Hi, turbo rebuilders keep asking us for centre sections. They have a good rotor and vane set, but the old housing is worn out or its crank has seized. I'd like us to sell a new bearing housing for a small variable-geometry diesel turbocharger, with its vane crank already fitted. About 20,000 a year, 30 dollars each to make, and 1.1 kg at most. We're an iron foundry with a machine shop: the mills have three axes, and nobody can do handwork on each mould.

It must fit what they already have. The turbine housing clamps a 106.5 mm flange with a 5.5 mm rim, its face 45 mm from the compressor-end face. The heat shield centres on a 47.5 mm hub, 10 mm high. The rotor's piston ring needs a 16 mm bore, the floating bearing a 14 mm one. The compressor back plate takes four M5 on a 50 mm circle. The vane cartridge sits on three 3.5 mm dowels on a 73 mm circle and a 3 mm peg. Oil comes in at 2 to 5 bar through an M10 x 1 banjo screw, and leaves underneath through a 12 mm pipe with two M6 screws 38 mm apart. The crank's axis is 30 mm from the rotor's. Its inner end is a 6.2 mm round tip, 12.7 mm out, that works the vane ring. The vacuum actuator's rod eye is 6 mm thick, fits a 7.5 mm pin and runs 30 mm from the crank's axis, 27 mm behind the flange face.

The vanes need 40 degrees of crank travel, and the rebuilder has to be able to set the closed end on a flow bench. The actuator has its own return spring and pulls 100 N at most. Exhaust at up to 800 °C reaches the flange, and engine oil is the only coolant. The crank mustn't stick, hot or cold, and it mustn't bend if soot jams the vanes.

---

## What is fixed, and what loads it

The neighbours settle the flange, hub, bores and ports. Still open are how the bearing stays cool, how oil gets round it, and how a stroke crosses the hot wall.

The actuator's 100 N at 30 mm puts 3 N·m on the crank. With jammed vanes, that is 3000 / 12.7 = 236 N at the inner tip. The rod also pulls 27 mm behind the flange face, so it tilts the shaft in its bearing. I assume 600 °C at the inner arm, 400 °C at the crank's bearing and 300 °C at the outer lever.

## A bearing tube that stands in oil

A solid body with drilled oil ways would be the simplest casting, but it gives heat a full metal path from flange to bearing. Instead, a cored chamber wraps the bearing's tube. It is 6 mm wide and leaves 4 mm of tube wall round the 14 mm bore. At the turbine end, a 3.5 mm gap parts the tube from the seal wall. The tube joins the body only at the compressor end and along one rib on the inlet side, and fresh oil runs through that rib.

The body is waisted to 43 mm. The outer lever has a 6 mm radius round an axis 30 mm out, so it comes within 24 mm of the rotor axis; the waist leaves it 2.5 mm. A plain 60 mm barrel between the end flanges would hit the lever. It would also add roughly 25 cm³, or 0.18 kg, which uses up the mass limit.

## Oil in under pressure, out by its weight

The inlet meets a 4 mm gallery drilled lengthwise in the rib. The gallery's open end feeds the thrust face. The bearing's two lands need a feed each. Slanted drillings would need tilted set-ups on three-axis mills. A 10 mm disc cutter goes in through the journal bore instead, and mills two slots, 2.5 mm high, that break into the gallery.

Spent oil has no pressure behind it. An 8 mm window drains the middle of the bearing, a curved mouth drains the thrust face, and a ring-shaped recess behind the seal bore catches oil thrown off the rotor. With the rotor level, the chamber's floor falls from both ends to the 12 mm drain.

## One core, and ears that freeze sound

Grey iron, sand cast, suits the price and our foundry. The mould parts through the rotor axis and both ports. One core makes the whole chamber; the journal bore is drilled from solid.

The drain's two ears carry M6 threads and are heavy lumps beside a thin sump wall, so they could shrink inside. Chills would cure that, but two a casting means 40,000 a year laid by hand. An oval web, 38 x 20 mm, joins the drain pad to the turbine flange instead, and the flange feeds the ears as they freeze.

## Taking the stroke through the hot wall

A shaft running straight in the iron saves a piece, but the iron would wear and let exhaust past. I press in a bush of hardened 420 stainless, 15 mm long and 0.03 mm tight in a 9 mm seat. Exhaust pressure holds its collar against the flange face.

The crank has an arm at each end, so it can't go through the bush in one piece. Riveted ends would rely on a squeeze that relaxes at 600 °C. The arms are therefore keyed by two flats and fusion welded 1.5 mm deep. Even reckoned round the narrowest flats, 5.4 mm apart, 3 N·m gives 2 x 3000 / (π x 5.4² x 1.5) = 44 MPa of shear.

The shaft's journal is hard chromed against galling. It is 6.88 mm in a 7 mm bore. Chrome and the press fit take 0.02 mm each, which leaves 0.08 mm. The hotter shaft outgrows the bush by about 0.04 mm, so 0.04 mm remains.

## Sizing the crank for jammed vanes

Shaft and inner arm are both heat-resistant 25 Cr 20 Ni steels, 310S and HK30, so they weld and expand alike. The program lists 316 in place of both. The shaft is 6.4 mm round in the arm's eye, below the weld: 16 x 3000 / (π x 6.4³) = 58 MPa of shear, or 101 MPa equivalent.

A parallel arm neck, 3 mm square, would see 236 x 7.7 / 4.5 = 404 MPa at 5 mm from the axis. The neck tapers with the moment instead. It is 4.8 mm wide there, and the stress stays near 160 MPa along its length. A wider neck would meet the cartridge's peg sooner and cost travel.

The outer lever is 304 plate, 2.5 mm thick. Its 12 mm width leaves one thickness of metal beside the shaft's eye. The actuator pin, also 304, has a 7 mm collar that puts the rod eye in its plane, and a groove for a standard E-clip.

## Setting the closed end

An M5 set screw in a lug behind the flange meets a heel on the lever, 12 mm from the crank axis. One turn of 0.8 mm moves the crank 3.8°. At the stop, full vacuum puts 100 x 30 / 12 = 250 N on the screw and nothing through the inner arm. A stop on the inner arm would be out of reach on the bench.

At the other end, the arm's neck meets the cartridge's peg, so no extra stop is needed.

## Making the pieces at 20,000 a year

- **Housing:** turned in two chuckings, with thrust face and journal bore in the same one so that they are square. Then it is milled, drilled, tapped and honed.
- **Bush:** turned from bar, hardened and ground. Its ground ends are the faces that the arm and lever run on.
- **Shaft:** cold headed, ground and chromed before any welding, with both ends left bare for the weld.
- **Inner arm:** metal injection moulded, which forms the tapered neck and stepped eye without machining.
- **Lever and pin:** the lever is pierced and blanked from strip; the pin is cold headed, and its groove turned.
- **Bought:** the peg, the M5 x 20 set screw and its lock nut.

## Order of assembly

1. Wash the housing and press in the bush.
2. On the bench, weld the inner arm to the shaft, and the actuator pin to the lever.
3. Drop the shaft through the bush. Bring the lever in from behind the flange; the flats set its angle.
4. Weld the lever over a 0.2 mm forked feeler. The feeler sets the end float, not a headed shoulder.
5. Press in the peg, then fit the stop screw and nut.
6. Check swing and float, and oil against rust.

## Check against the brief

- **Fits its neighbours:** met for the sizes in the brief, which are drawn as given. The rod eye has 6.25 mm between collar and clip groove. The brief doesn't give the angles of dowels and crank, the places of peg and ports, or the depths of thrust face and seal. Those drawn must be checked against old housings before release.
- **Mass:** met, about 0.95 kg of the 1.1 kg allowed.
- **Cost:** not costed. One core, grey iron and a bought pin, screw and nut serve it. Pieces, welds and machine time at 20,000 a year have yet to be priced against the 30 dollars.
- **Crank travel:** met. The swing is 47° as drawn, so the closed end can move 7° towards open before the 40° is lost.
- **Closed end adjustable:** met. The lock nut needs an open spanner; there is no room for a socket.
- **Oil at 5 bar:** met. The inlet boss has 3.5 mm of wall, so its hoop stress is 0.5 x 10 / (2 x 3.5) = 0.7 MPa. The narrowest feed is 2.5 mm.
- **Cooling at 800 °C:** to be tested.
- **No sticking:** to be tested hot. Tolerances spread the cold play over about 0.06 to 0.11 mm, so the tight end keeps only 0.02 mm hot. Some exhaust leaks at the loose end, and a closer shaft could seize. We must measure the leak in that test, ask the rebuilders how much they allow, and add a seal if it is too much.
- **No bending with jammed vanes:** to be tested hot. HK30 yields at about 240 MPa cold and at less when hot, so a margin over the neck's 160 MPa isn't shown, and its root sees more. The shaft is closer to its limit, with 101 MPa at the arm and an estimated 120 MPa at the lever's flats. We need both steels' yield at heat from their makers, and must thicken arm or shaft if it is too low.

Three other weak spots remain. The compressor flange is thick under the drain and fed through thinner metal, so first castings should be cut up there. The bush's collar seats on less than 0.5 mm, so the bush is pressed to height, not hard down. The step behind the piston ring is only 1 mm long and ends at a cored face, so a shifted core can thin it.

## Still open

- **Peg:** the slotted spring pin drawn loses its temper and its grip beside the hot inner arm, and a loose peg could jam the crank. Before release it must become a solid stainless peg, pressed into a reamed hole.

design.py (build123d, millimetres) builds the pieces and their assembly, and ends with product, the parts list, where each made piece names the folder of its shop programs. Its other words: bodies: what moves as one, the first standing still; joins: how the copies of a body hold; joints: a tree, each at 0 in the pose drawn; flexible: thin and springy; stops: copies that meet at the end of a range; order: each copy with the way it comes from, and how far; show: about six seconds of the product at work; set: formed after fitting; part_of: the larger machine; yearly: how many are made in a year; spec: the ratings, loads, sizes and flows of such a product.

FILE: design.py
"""Bearing housing of a variable-geometry turbocharger, with its vane crank."""
from math import acos, asin, atan2, cos, degrees, dist, radians, sin, tan

from build123d import *


def polar(radius, angle, about=(0, 0)):
    return about[0] + radius * cos(radians(angle)), about[1] + radius * sin(radians(angle))


# Housing, turbine side. The oil inlet points to +y and the drain to -y; the mould parts at x = 0.
FACE_Z = 45  # flange face above the compressor end
FLANGE_D, RIM_T, EDGE = 106.5, 5.5, 0.4
HUB_D, HUB_H, HUB_CHAMFER, ROOT_R = 47.5, 10, 2.8, 0.5
NOSE_D, NOSE_H, NOSE_EDGE = 21.5, 1.2, 0.2
RIM_Z, HUB_Z = FACE_Z - RIM_T, FACE_Z + HUB_H
NOSE_Z = HUB_Z + NOSE_H
DOWEL_D, DOWEL_PCD, DOWEL_ANGLE = 3.5, 73, 112
DOWEL_DEPTH, DOWEL_DRILLED, REAM = 5.2, 6, 0.2  # reamed H7 for the dowels of the vane ring's rollers
DOWELS = [polar(DOWEL_PCD / 2, DOWEL_ANGLE + 120 * k) for k in range(3)]
CRANK_R, CRANK_ANGLE, SCALLOP_D = 30, 30, 16
SEAT_D, SEAT_EDGE = 9, 0.2  # H7
CRANK = polar(CRANK_R, CRANK_ANGLE)
STOP = polar(35.7, 40.5)

# Housing, along the rotor
SEAL_D, SEAL_DEPTH, STEP_D, SEAL_L = 16, 3, 15.4, 4  # the rotor's piston ring, 1.2 to 1.6 wide, seats before the step
LEAD_W, LEAD_L = 0.7, 1
SLINGER_H = 3.5
SLINGER_D, SLINGER_DRAFT = 35, 0.3
SLINGER_Z = NOSE_Z - SEAL_L - SLINGER_H
JOURNAL_D = 14  # H7, for the floating bearing
RING_D, RING_W, RING_DEPTH = 14.6, 1.1, 2  # groove to DIN 472 14 x 1; its ring has no lugs, to clear the rotor
RING_Z = SLINGER_Z - RING_DEPTH
FACED_D = 18  # the end of the bearing's tube is turned with that groove, so that the ring's lip is whole

# Housing, behind the flange
SHOULDER_D, SHOULDER_Z = 90, 36.5  # the turbine housing's clamp plates bear outside it
WAIST_D, WAIST_R, BOSS_R, BACK_DRAFT, END_DRAFT = 43, 3, 2, 7, 5
END_D, END_T = 60, 7  # compressor flange
RECESS_D, THRUST_Z = 36, 8  # takes the thrust plate and the back plate's spigot
BOLT_D, BOLT_PITCH, BOLT_PCD, BOLT_DEPTH = 5, 0.8, 50, 11  # M5, for the back plate
BOLTS = [polar(BOLT_PCD / 2, 45 + 90 * k) for k in range(4)]
PEG_D, PEG_DEPTH, PEG_R = 2.5, 4, 13  # for the thrust plate's spring pins
PEGS = [polar(PEG_R, angle) for angle in (0, 165)]  # not opposite, so that the plate goes in one way only
LUG_X, LUG_W, LUG_Z, LUG_R, LUG_DRAFT = 43, 11, 22.5, 1.5, 1.5  # rib that carries the stop screw
SPOT_D, SPOT_Y = 10, -3.5  # seat of its lock nut

# Housing, oil ways
PORT_Y, PORT_Z = 29, 21  # faces and height of both ports
INLET_D, INLET_PITCH, INLET_THREAD, INLET_DEPTH, INLET_BOSS_D = 10, 1, 10, 13, 17  # M10 x 1 banjo screw
FEED_D, FEED_Y, FEED_W = 10, 4.5, 2.5  # crescent slots that open the gallery to the bearing
FEED_Z = (12, 42)  # their lower faces
GALLERY_D, GALLERY_Y, GALLERY_Z, PILOT_D = 4, 10.5, 45, 3
DRAIN_D, DRAIN_PAD_D, PAD_T, EAR_D, EAR_R = 12, 18, 17, 12, 5
STUD_D, STUD_PITCH, STUD_THREAD, STUD_DEPTH = 6, 1, 9, 12
STUD_SPAN = 38
STUDS = [(side * STUD_SPAN / 2, PORT_Z) for side in (1, -1)]
WEB_W, WEB_T, WEB_Y = 38, 20, 16.5  # oval web through which the turbine flange feeds the drain's ears as they freeze
SUMP_D, SUMP_Y = 28, 11.5
JACKET_D, JACKET_W, JACKET_Z, JACKET_R = 28, 6, 16, 2.5  # oil room round the bearing's tube, by its middle line
RIB_ANGLE = 85  # where that room stops short for the rib that holds the gallery
MOUTH_ANGLE = 90  # on the drain side it runs on to the thrust face; there the core carries its largest print
CHANNEL_Y = 11.5  # roof of the drain channel
CHANNEL = [(THRUST_Z, 14, 5), (PORT_Z, 17, 9.5), (50.5, 8, 5.8)]  # its z, width and depth: the floor falls to the drain
WINDOW_D, WINDOW_Y, WINDOW_Z = 8, 5, (sum(FEED_Z) + FEED_W) / 2  # drains the bearing midway between its feeds
POINT = 140  # drill point

# Crank
BUSH_D, BUSH_PROUD, BUSH_EDGE = 10, 0.8, 0.4  # the bush's collar, which exhaust pressure holds on the flange face
BUSH_L, BUSH_TIGHT, BORE_D, BUSH_LEAD = 15, 0.03, 7, (0.3, 0.8)
BELL_W, BELL_L = 0.15, 0.8  # both mouths of the bore are eased, so that the shaft rides on no edge
PLAY, END_FLOAT = 0.12, 0.2  # chrome and press fit take 0.02 each and leave 0.08; full heat leaves 0.04
SHAFT_D, SHAFT_L = BORE_D - PLAY, BUSH_L  # the journal stops short of the lever, which is welded on over a feeler
WELD_GAP, WELD_DEPTH = 0.1, 1.5  # the three eyes' play, and how deep each weld fuses it shut
EYE_D = 6.2  # the lever's eye for the actuator pin
ARM_EYE_D, ARM_EYE_W, KEY_L = 6.5, 5.4, 1  # its two flats lie within the weld; the hot spigot is round below them
TAIL_EYE_D, TAIL_EYE_W = SHAFT_D + WELD_GAP, 6  # the lever's eye for the shaft's tail: the full journal, with two flats
SPIGOT_D = EYE_D - WELD_GAP
SHAFT_WELD_D, PIN_WELD_D, WELD_H = 6.8, 7.4, 0.6  # buttons that the spigots' ends are melted down to
TAIL_WELD_D = 7.6
ARM_L, ARM_T, ARM_EDGE = 12.7, 3, 0.2
ARM_BOSS_D, ARM_TIP_D, ARM_BLEND = 8, 6.2, 3
NECK_ROOT_D, NECK_END_D = 6.5, 2
NECK_TAPER = degrees(asin((NECK_ROOT_D - NECK_END_D) / 2 / ARM_L))
LEVER_L, LEVER_T, LEVER_W = 30, 2.5, 12
HEEL_L, HEEL_R = 17, 2  # the lever's heel, which meets the stop screw
COLLAR_D, COLLAR_L = 9, 7
PIN_D, PIN_L, PIN_EDGE = 7.5, 15.5, 0.4
CLIP_D, CLIP_W, CLIP_END = 6, 0.75, 1.5  # groove for an E-clip DIN 6799 6
BUSH_Z = FACE_Z + BUSH_PROUD - BUSH_L
SHAFT_Z, TAIL_L, ROOT_L = BUSH_Z + END_FLOAT / 2, END_FLOAT + LEVER_T, ARM_T - KEY_L
ARM_Z, LEVER_Z = SHAFT_Z + SHAFT_L, SHAFT_Z - TAIL_L

# Slotted spring pin ISO 8752 3 x 10
SPRING_PIN_D, SPRING_PIN_L, SPRING_PIN_WALL, SPRING_PIN_CHAMFER, SPRING_PIN_SLOT = 3, 10, 0.6, 0.6, 0.36
SPRING_PIN_PROUD = 5.2
STOP_DEPTH = SPRING_PIN_L - SPRING_PIN_PROUD

# Stop screw ISO 4026 M5 x 20 and lock nut ISO 4032 M5, which set the least gas flow
SCREW_D, SCREW_PITCH, SCREW_L, SCREW_EDGE, SOCKET_AF, SOCKET_DEPTH = 5, 0.8, 20, 0.6, 2.5, 3
NUT_AF, NUT_H = 8, 4.7
SCREW_X, SCREW_Z = 38, LEVER_Z + LEVER_T / 2
SCREW_Y = CRANK[1] - LEVER_W / 2 - SCREW_L

ROD_FORCE, OIL_BAR = 100, 5  # the actuator's full force in N, and the oil pressure

TURN, ARM_ANGLE, LEVER_ANGLE = -59, 13, 38.5
LEVER_EYE = polar(LEVER_L, LEVER_ANGLE, CRANK)

# Swing of the crank: from the stop screw (vanes closed) until the arm's neck meets the spring pin (past fully open)
STROKE = 40  # working stroke, half to each side of where the arm stands radial
TO_SCREW = CRANK_ANGLE - STROKE / 2 - ARM_ANGLE
TO_PIN = (degrees(atan2(STOP[1] - CRANK[1], STOP[0] - CRANK[0]) - asin((NECK_ROOT_D + SPRING_PIN_D) / 2 / dist(STOP, CRANK)))
          + NECK_TAPER - ARM_ANGLE)
HEEL_ANGLE = -LEVER_ANGLE - TO_SCREW  # on the lever: the heel lies square to the screw when they meet


def corners(sketch, *points):
    return [sketch.vertices().sort_by_distance(point)[0] for point in points]


def point_length(d):
    return d / 2 / tan(radians(POINT / 2))


def drilled(d, depth, at, way):
    """A blind hole with its drill point."""
    with BuildPart() as hole:
        with BuildSketch(Plane.XZ):
            Polygon((0, 0), (d / 2, 0), (d / 2, depth), (0, depth + point_length(d)), align=None)
        revolve(axis=Axis.Z)
    return Plane(at, z_dir=way) * hole.part


def finished(d, under, length, depth, at, way):
    """A blind hole, drilled under size to its depth, then tapped or reamed over a length."""
    with BuildPart() as hole:
        with BuildSketch(Plane(at, z_dir=way)):
            Circle(d / 2)
        extrude(amount=length)
        add(drilled(d - under, depth, at, way))
    return hole.part


def link(first_d, second_d, length):
    """Two round ends on the x axis and the tangents between them."""
    slant = degrees(acos((first_d - second_d) / 2 / length))
    with BuildSketch() as outline:
        Circle(first_d / 2)
        with Locations((length, 0)):
            Circle(second_d / 2)
        Polygon(polar(first_d / 2, -slant), polar(second_d / 2, -slant, (length, 0)),
                polar(second_d / 2, slant, (length, 0)), polar(first_d / 2, slant), align=None)
    return outline.sketch


def inlet_boss():
    with BuildSketch() as boss:
        with Locations((0, PORT_Z)):
            Circle(INLET_BOSS_D / 2)
    return boss.sketch


def drain_pad():
    """The oval flange that the drain pipe is screwed to."""
    with BuildSketch() as pad:
        with Locations((0, PORT_Z)):
            with PolarLocations(0, 2):
                add(link(DRAIN_PAD_D, EAR_D, STUD_SPAN / 2))
    return pad.sketch


def drain_flange():
    with BuildPart() as flange:
        with BuildSketch(Plane.XZ.offset(PORT_Y)):
            add(drain_pad())
        extrude(amount=-PAD_T)
        fillet(flange.edges().group_by(Axis.Y)[-1], EAR_R)
    return flange.part


def feed_web():
    """Fills the gap between the drain flange and the turbine flange."""
    with BuildPart() as web:
        with BuildSketch(Plane.XY.offset(PORT_Z)):
            with Locations((0, -WEB_Y)):
                Ellipse(WEB_W / 2, WEB_T / 2)
        extrude(amount=RIM_Z - PORT_Z)
    return web.part


def stop_lug():
    """A rib behind the turbine flange; it runs along the mould's pull."""
    with BuildPart() as lug:
        with BuildSketch(Plane.YZ):
            with Locations((0, LUG_Z)):
                Rectangle(LUG_W, FACE_Z - LUG_Z, align=(Align.CENTER, Align.MIN))
        extrude(amount=LUG_X, taper=LUG_DRAFT)
        fillet(lug.edges().filter_by_position(Axis.X, 1, LUG_X + 1), BOSS_R)
    return lug.part


def housing_body():
    """The outside of the housing, without hollows and holes."""
    flange, hub, nose, shoulder, end = FLANGE_D / 2, HUB_D / 2, NOSE_D / 2, SHOULDER_D / 2, END_D / 2
    with BuildPart() as body:
        with BuildSketch(Plane.XY.offset(END_T)):  # waist, drawn out to a sump on the drain side
            add(link(WAIST_D, SUMP_D, SUMP_Y), rotation=-90)
        extrude(amount=RIM_Z - END_T)
        with BuildSketch(Plane.XZ) as section:  # compressor flange; turbine flange, hub and nose
            Polygon((0, 0), (end, 0), (end, END_T), (0, END_T + end * tan(radians(END_DRAFT))), align=None)
            Polygon((0, SHOULDER_Z - shoulder * tan(radians(BACK_DRAFT))), (shoulder, SHOULDER_Z), (shoulder, RIM_Z),
                    (flange, RIM_Z), (flange, FACE_Z), (hub, FACE_Z), (hub, HUB_Z), (nose, HUB_Z), (nose, NOSE_Z),
                    (0, NOSE_Z), align=None)
            chamfer(corners(section, (hub, HUB_Z)), HUB_CHAMFER)
            chamfer(corners(section, (nose, NOSE_Z)), NOSE_EDGE)
            chamfer(corners(section, (end, 0), (flange, RIM_Z), (flange, FACE_Z)), EDGE)
            fillet(corners(section, (shoulder, RIM_Z), (hub, FACE_Z), (nose, HUB_Z)), ROOT_R)
        revolve(axis=Axis.Z)
        fillet(body.edges(Select.NEW), WAIST_R)
        with BuildSketch(Plane.XZ):
            add(inlet_boss())
        extrude(amount=-PORT_Y)
        fillet(body.edges(Select.NEW), BOSS_R)
        for feature, blend in (drain_flange(), BOSS_R), (feed_web(), BOSS_R), (stop_lug(), LUG_R):
            add(feature)
            fillet(body.edges(Select.NEW), blend)
    return body.part


def bow(d, width, angle):
    """A curved slot round the axis, with its middle on the drain side."""
    with BuildSketch() as slot:
        with BuildLine() as middle:
            CenterArc((0, 0), d / 2, 270 - angle / 2, angle)
        SlotArc(middle.edge(), width)
    return slot.sketch


def oil_chamber():
    """The cored room: a ring round the rotor's slinger, a jacket that parts the bearing from the hot flange, and the drain."""
    rim, roof = SLINGER_D / 2, SLINGER_Z + SLINGER_H
    with BuildPart() as chamber:
        with BuildSketch(Plane.XY.offset(JACKET_Z)):
            add(bow(JACKET_D, JACKET_W, 360 - RIB_ANGLE))
        extrude(amount=SLINGER_Z + SLINGER_H / 2 - JACKET_Z)
        fillet(chamber.edges().group_by(Axis.Z)[0], JACKET_R)
        with BuildSketch(Plane.XY.offset(THRUST_Z)):  # the drain's mouth in the thrust face
            add(bow(JACKET_D, JACKET_W, MOUTH_ANGLE))
        extrude(amount=PORT_Z - THRUST_Z)
        with BuildSketch(Plane.XZ) as ring:
            outer = [(rim, SLINGER_Z + SLINGER_DRAFT), (rim, roof - SLINGER_DRAFT)]
            Polygon((0, SLINGER_Z), (FACED_D / 2, SLINGER_Z), *outer, (SEAL_D / 2, roof), (0, roof), align=None)
            fillet(corners(ring, *outer), SLINGER_H / 3)
        revolve(axis=Axis.Z)
        for z, width, depth in CHANNEL:
            with BuildSketch(Plane.XY.offset(z)):
                with Locations((0, -CHANNEL_Y - depth / 2)):
                    Ellipse(width / 2, depth / 2)
        loft(ruled=True)
        for d, z, mouth in (DRAIN_D, PORT_Z, PORT_Y), (WINDOW_D, WINDOW_Z, WINDOW_Y):
            with BuildSketch(Plane.XZ.offset(mouth)):
                with Locations((0, z)):
                    Circle(d / 2)
            extrude(amount=JACKET_D / 2 + 1 - mouth)
    return chamber.part


def make_housing():
    recess, journal, ring, step, seal = RECESS_D / 2, JOURNAL_D / 2, RING_D / 2, STEP_D / 2, SEAL_D / 2
    up, down, inward = (0, 0, 1), (0, 0, -1), (0, -1, 0)
    with BuildPart() as housing:
        add(housing_body())
        add(oil_chamber(), mode=Mode.SUBTRACT)
        with BuildSketch(Plane.XZ):  # recess, journal bore and seal bore
            Polygon((0, 0), (recess + EDGE, 0), (recess, EDGE), (recess, THRUST_Z), (journal + EDGE, THRUST_Z),
                    (journal, THRUST_Z + EDGE), (journal, RING_Z), (ring, RING_Z), (ring, RING_Z + RING_W), (journal, RING_Z + RING_W),
                    (journal, SLINGER_Z - EDGE), (step, SLINGER_Z - EDGE + step - journal), (step, NOSE_Z - SEAL_DEPTH),
                    (seal, NOSE_Z - SEAL_DEPTH), (seal, NOSE_Z - LEAD_L), (seal + LEAD_W, NOSE_Z), (0, NOSE_Z), align=None)
        revolve(axis=Axis.Z, mode=Mode.SUBTRACT)
        with Locations((*CRANK, FACE_Z)):  # scallop and bush seat
            Cylinder(SCALLOP_D / 2, HUB_H, align=(Align.CENTER, Align.CENTER, Align.MIN), mode=Mode.SUBTRACT)
            CounterSinkHole(SEAT_D / 2, SEAT_D / 2 + SEAT_EDGE, BUSH_L, 90)
        with Locations(*[(0, FEED_Y, z + FEED_W / 2) for z in FEED_Z]):
            Cylinder(FEED_D / 2, FEED_W, mode=Mode.SUBTRACT)
        with Locations(Plane((SCREW_X, SPOT_Y, SCREW_Z), z_dir=inward)):  # seat of the lock nut, and the stop screw's thread
            Cylinder(SPOT_D / 2, LUG_W / 2, align=(Align.CENTER, Align.CENTER, Align.MIN), mode=Mode.SUBTRACT)
            Hole(SCREW_D / 2, LUG_W)
        with Locations(*[(*at, BOLT_DEPTH / 2) for at in BOLTS]):
            Cylinder(BOLT_D / 2, BOLT_DEPTH, mode=Mode.SUBTRACT)
        add([*[finished(DOWEL_D, REAM, DOWEL_DEPTH, DOWEL_DRILLED, (*at, FACE_Z), down) for at in DOWELS],
             drilled(SPRING_PIN_D, STOP_DEPTH, (*STOP, FACE_Z), down),
             *[drilled(PEG_D, PEG_DEPTH, (*at, THRUST_Z), up) for at in PEGS],
             *[finished(STUD_D, STUD_PITCH, STUD_THREAD, STUD_DEPTH, (x, -PORT_Y, z), (0, 1, 0)) for x, z in STUDS],
             finished(INLET_D, INLET_PITCH, INLET_THREAD, INLET_DEPTH, (0, PORT_Y, PORT_Z), inward),
             drilled(PILOT_D, PORT_Y - GALLERY_Y, (0, PORT_Y, PORT_Z), inward),
             drilled(GALLERY_D, GALLERY_Z, (0, GALLERY_Y, 0), up)], mode=Mode.SUBTRACT)
    return housing.part


def make_crank_bush():
    bore, shank, collar, seat = BORE_D / 2, (SEAT_D + BUSH_TIGHT) / 2, BUSH_D / 2, BUSH_L - BUSH_PROUD
    with BuildPart() as bush:
        with BuildSketch(Plane.XZ) as section:
            Polygon((bore + BELL_W, 0), (shank - BUSH_LEAD[0], 0), (shank, BUSH_LEAD[1]), (shank, seat), (collar, seat),
                    (collar, BUSH_L), (bore + BELL_W, BUSH_L), (bore, BUSH_L - BELL_L), (bore, BELL_L), align=None)
            chamfer(corners(section, (collar, BUSH_L)), BUSH_EDGE)
        revolve(axis=Axis.Z)
    return bush.part


def keyed(d, width):
    """An eye for the shaft, with its two flats."""
    with BuildSketch() as section:
        Circle(d / 2)
        Rectangle(d + 1, width, mode=Mode.INTERSECT)
    return section.sketch


def weld(d, eye):
    """The end of a spigot, melted into its eye and down to a button over it."""
    with BuildPart() as pool:
        with BuildSketch(Plane.XZ):
            with BuildLine():
                TangentArc((0, WELD_H), (d / 2, WELD_H / 2), tangent=(1, 0))
                Polyline((d / 2, WELD_H / 2), (d / 2, 0), (0, 0), (0, WELD_H))
            make_face()
        revolve(axis=Axis.Z)
        extrude(eye, amount=-WELD_DEPTH)
    return pool.part


def make_crank_shaft():
    with BuildPart() as shaft:
        with BuildSketch(Plane.XY.offset(-TAIL_L)):
            Circle(SHAFT_D / 2)
        extrude(amount=TAIL_L + SHAFT_L)
        with BuildSketch():  # the tail's flats, for the lever
            Circle(SHAFT_D)
            Rectangle(TAIL_EYE_D, TAIL_EYE_W - WELD_GAP, mode=Mode.SUBTRACT)
        extrude(amount=-TAIL_L, mode=Mode.SUBTRACT)
        with Locations(Pos(0, 0, -TAIL_L) * Rot(180, 0, 0)):
            add(weld(TAIL_WELD_D, keyed(TAIL_EYE_D, TAIL_EYE_W)))
        with BuildSketch(Plane.XY.offset(SHAFT_L)):  # spigot, for the arm
            Circle((ARM_EYE_D - WELD_GAP) / 2)
        extrude(amount=ROOT_L)
        with Locations((0, 0, SHAFT_L + ARM_T)):
            add(weld(SHAFT_WELD_D, keyed(ARM_EYE_D, ARM_EYE_W)))
        with BuildSketch(Plane.XY.offset(SHAFT_L + ROOT_L)):  # the weld runs on past the flats
            Circle(ARM_EYE_D / 2)
        extrude(amount=KEY_L - WELD_DEPTH)
    return shaft.part


def make_inner_arm():
    with BuildPart() as arm:
        with BuildSketch() as outline:
            Circle(ARM_BOSS_D / 2)
            add(link(NECK_ROOT_D, NECK_END_D, ARM_L))
            with Locations((ARM_L, 0)):
                Circle(ARM_TIP_D / 2)
            fillet([v for v in outline.vertices() if 0 < v.X < ARM_L], ARM_BLEND)
        extrude(amount=ARM_T)
        fillet(arm.edges().group_by(Axis.Z)[-1], ARM_EDGE)
        extrude(keyed(ARM_EYE_D, ARM_EYE_W), amount=ARM_T, mode=Mode.SUBTRACT)
        Cylinder(ARM_EYE_D / 2, ROOT_L, align=(Align.CENTER, Align.CENTER, Align.MIN), mode=Mode.SUBTRACT)
    return arm.part


def heel_corners():
    """The heel's outer corner, and the inner one where it runs into the lever's edge."""
    r = LEVER_W / 2
    inner = (HEEL_L + r * sin(radians(HEEL_ANGLE))) / cos(radians(HEEL_ANGLE))
    return polar(r, HEEL_ANGLE - 90, polar(HEEL_L, HEEL_ANGLE)), (inner, -r)


def make_outer_lever():
    with BuildPart() as lever:
        with BuildSketch() as outline:
            SlotCenterPoint((LEVER_L / 2, 0), (0, 0), LEVER_W)
            Polygon((0, 0), polar(LEVER_W / 2, HEEL_ANGLE - 90), *heel_corners(), align=None)
            fillet(corners(outline, *heel_corners()), HEEL_R)
            add(keyed(TAIL_EYE_D, TAIL_EYE_W), rotation=ARM_ANGLE - LEVER_ANGLE, mode=Mode.SUBTRACT)
            with Locations((LEVER_L, 0)):
                Circle(EYE_D / 2, mode=Mode.SUBTRACT)
        extrude(amount=LEVER_T)
    return lever.part


def make_actuator_pin():
    spigot, collar, pin, groove = SPIGOT_D / 2, COLLAR_D / 2, PIN_D / 2, CLIP_END - PIN_L
    eye = Circle(EYE_D / 2)
    with BuildPart() as part:
        with BuildSketch(Plane.XZ) as section:
            Polygon((0, -PIN_L), (pin, -PIN_L), (pin, groove), (CLIP_D / 2, groove), (CLIP_D / 2, groove + CLIP_W),
                    (pin, groove + CLIP_W), (pin, -COLLAR_L), (collar, -COLLAR_L), (collar, 0), (spigot, 0),
                    (spigot, LEVER_T), (0, LEVER_T), align=None)
            chamfer(corners(section, (pin, -PIN_L)), PIN_EDGE)
            fillet(corners(section, (collar, -COLLAR_L), (collar, 0)), PIN_EDGE)
        revolve(axis=Axis.Z)
        with Locations((0, 0, LEVER_T)):
            add(weld(PIN_WELD_D, eye))
    return part.part

def make_spring_pin():
    with BuildPart() as pin:
        with Locations((0, 0, -SPRING_PIN_L / 2)):
            Cylinder(SPRING_PIN_D / 2, SPRING_PIN_L)
            chamfer(pin.edges().filter_by(GeomType.CIRCLE), SPRING_PIN_CHAMFER, 0.5 * SPRING_PIN_WALL)
            Cylinder(SPRING_PIN_D / 2 - SPRING_PIN_WALL, SPRING_PIN_L, mode=Mode.SUBTRACT)
        with Locations((0, -SPRING_PIN_D / 2, -SPRING_PIN_L / 2)):
            Box(SPRING_PIN_SLOT, SPRING_PIN_D, SPRING_PIN_L, mode=Mode.SUBTRACT)
    return pin.part


def make_stop_screw():
    with BuildPart() as screw:
        Cylinder(SCREW_D / 2, SCREW_L, align=(Align.CENTER, Align.CENTER, Align.MAX))
        chamfer(screw.edges().sort_by(Axis.Z)[0], SCREW_EDGE)
        with BuildSketch():
            RegularPolygon(SOCKET_AF / 2, 6, major_radius=False)
        extrude(amount=-SOCKET_DEPTH, mode=Mode.SUBTRACT)
    return screw.part


def make_lock_nut():
    with BuildPart() as nut:
        with BuildSketch():
            RegularPolygon(NUT_AF / 2, 6, major_radius=False)
        extrude(amount=NUT_H)
        with BuildSketch(Plane.XZ):  # the bore, and the chamfered corners
            Polygon((SCREW_D / 2, 0), (NUT_AF / 2, 0), (NUT_AF / 2 + NUT_H / 2, NUT_H / 2), (NUT_AF / 2, NUT_H), (SCREW_D / 2, NUT_H),
                    align=None)
        revolve(axis=Axis.Z, mode=Mode.INTERSECT)
    return nut.part


def posed(x, y, z):
    return list((Rot(0, 0, TURN) * Pos(x, y, z)).position)


if __name__ == "__main__":
    pose = Rot(0, 0, TURN)
    assembly = Compound(children=[
        pose * make_housing(),  # Housing-1
        pose * Pos(*CRANK, BUSH_Z) * make_crank_bush(),  # Crank bush-1
        pose * Pos(*CRANK, SHAFT_Z) * Rot(0, 0, ARM_ANGLE) * make_crank_shaft(),  # Crank shaft-1
        pose * Pos(*CRANK, ARM_Z) * Rot(0, 0, ARM_ANGLE) * make_inner_arm(),  # Inner arm-1
        pose * Pos(*CRANK, LEVER_Z) * Rot(0, 0, LEVER_ANGLE) * make_outer_lever(),  # Outer lever-1
        pose * Pos(*LEVER_EYE, LEVER_Z) * make_actuator_pin(),  # Actuator pin-1
        pose * Pos(*STOP, FACE_Z + SPRING_PIN_PROUD) * Rot(0, 0, 180) * make_spring_pin(),  # Spring pin-1
        pose * Pos(SCREW_X, SCREW_Y, SCREW_Z) * Rot(90, 0, 0) * make_stop_screw(),  # Stop screw-1
        pose * Pos(SCREW_X, SPOT_Y, SCREW_Z) * Rot(90, 0, 0) * make_lock_nut(),  # Lock nut-1
    ])

product = {
    "name": "Turbocharger bearing housing with vane crank",
    "yearly": 20000,
    "part_of": "variable-geometry turbocharger",
    "pieces": {
        "Housing": {"folder": "housing", "material": "cast iron", "finish": "steel"},
        "Crank bush": {"folder": "crank_bush", "material": "stainless steel 420", "finish": "stainless steel"},
        "Inner arm": {"folder": "inner_arm", "material": "stainless steel 316", "finish": "#7a7066 steel"},
        "Outer lever": {"folder": "outer_lever", "material": "stainless steel 304", "finish": "#544c4c steel"},
        "Crank shaft": {"folder": "crank_shaft", "material": "stainless steel 316", "finish": "stainless steel", "set": True},
        "Actuator pin": {"folder": "actuator_pin", "material": "stainless steel 304", "finish": "stainless steel", "set": True},
        "Spring pin": {"bought": "slotted spring pin ISO 8752 3 x 10, heavy duty, 6.32 kN", "material": "spring steel",
                       "finish": "blackened steel", "grams": 0.326, "flexible": True},
        "Stop screw": {"bought": "ISO4026 M5x20", "finish": "stainless steel"},
        "Lock nut": {"bought": "ISO4032 M5", "finish": "stainless steel"},
    },
    "bodies": {"housing": ["Housing-1", "Crank bush-1", "Spring pin-1", "Stop screw-1", "Lock nut-1"],
               "crank": ["Crank shaft-1", "Inner arm-1", "Outer lever-1", "Actuator pin-1"]},
    "joins": [["Crank bush-1", "Housing-1", "press"],
              ["Spring pin-1", "Housing-1", "press"],
              ["Actuator pin-1", "Outer lever-1", "weld"],  # all three: plasma arc; the spigot's end is the filler
              ["Crank shaft-1", "Outer lever-1", "weld"],
              ["Crank shaft-1", "Inner arm-1", "weld"]],
    # In service the actuator's rod drives the pin, holds it and returns it; the arm's tip turns the vane ring.
    "joints": [{"name": "vanes", "type": "hinge", "on": "housing", "moves": "crank", "at": posed(*CRANK, FACE_Z),
                "axis": [0, 0, 1], "range": [TO_SCREW, TO_PIN]}],
    # Full vacuum pulls the lever onto the stop screw, so that the actuator's force doesn't pass through the arm.
    "stops": [{"joint": "vanes", "at": TO_PIN, "between": ["Inner arm-1", "Spring pin-1"]},
              {"joint": "vanes", "at": TO_SCREW, "between": ["Outer lever-1", "Stop screw-1"]}],
    "order": [{"put": ["Housing-1"]},
              {"put": ["Crank bush-1"], "from": [0, 0, 1], "travel": 30},
              {"group": "crank", "steps": [{"put": ["Crank shaft-1"]},
                                           {"put": ["Inner arm-1"], "from": [0, 0, 1], "travel": 10}]},
              {"put": ["@crank"], "from": [0, 0, 1], "travel": 35},
              {"group": "lever", "steps": [{"put": ["Outer lever-1"]},
                                           {"put": ["Actuator pin-1"], "from": [0, 0, -1], "travel": 10}]},
              # The flats set the lever's angle to the arm; a forked feeler between lever and bush sets the end float for the weld.
              {"put": ["@lever"], "path": [[0, 0, -2 * LEVER_T], posed(*polar(40, CRANK_ANGLE), 0)]},
              {"put": ["Spring pin-1"], "from": [0, 0, 1], "travel": 15},
              {"put": ["Stop screw-1"], "from": posed(0, -1, 0), "travel": 25},
              {"put": ["Lock nut-1"], "from": posed(0, -1, 0), "travel": 15}],
    "show": [{"move": {"vanes": TO_SCREW + STROKE}, "seconds": 1.5}, {"move": {"vanes": TO_SCREW}, "seconds": 1.5},
             {"move": {"vanes": TO_SCREW + STROKE}, "seconds": 1.5}, {"move": {"vanes": 0}, "seconds": 1.5}],
    "spec": {"size": [None, FLANGE_D, NOSE_Z], "grams": 950, "mates": [["Housing-1", "M10x1"], ["Housing-1", f"holes {STUD_SPAN}"]],
             "loads": [{"on": "Actuator pin-1", "newtons": ROD_FORCE, "way": posed(*polar(1, LEVER_ANGLE - 90), 0),
                        "at": posed(*LEVER_EYE, LEVER_Z - COLLAR_L - 3)},
                       {"joint": "vanes", "newtons": ROD_FORCE},
                       {"joint": "vanes", "newton_metres": ROD_FORCE * LEVER_L / 1000},  # vanes jammed
                       {"in": "Housing-1", "bar": OIL_BAR}],
             # Only the feed is under pressure: behind the rotor's bearings the oil drains by its weight
             "flows": [{"of": "oil", "bar": OIL_BAR, "in": posed(0, PORT_Y - 2, PORT_Z), "out": posed(0, 2 - PORT_Y, PORT_Z), "bore": 2}]},
}
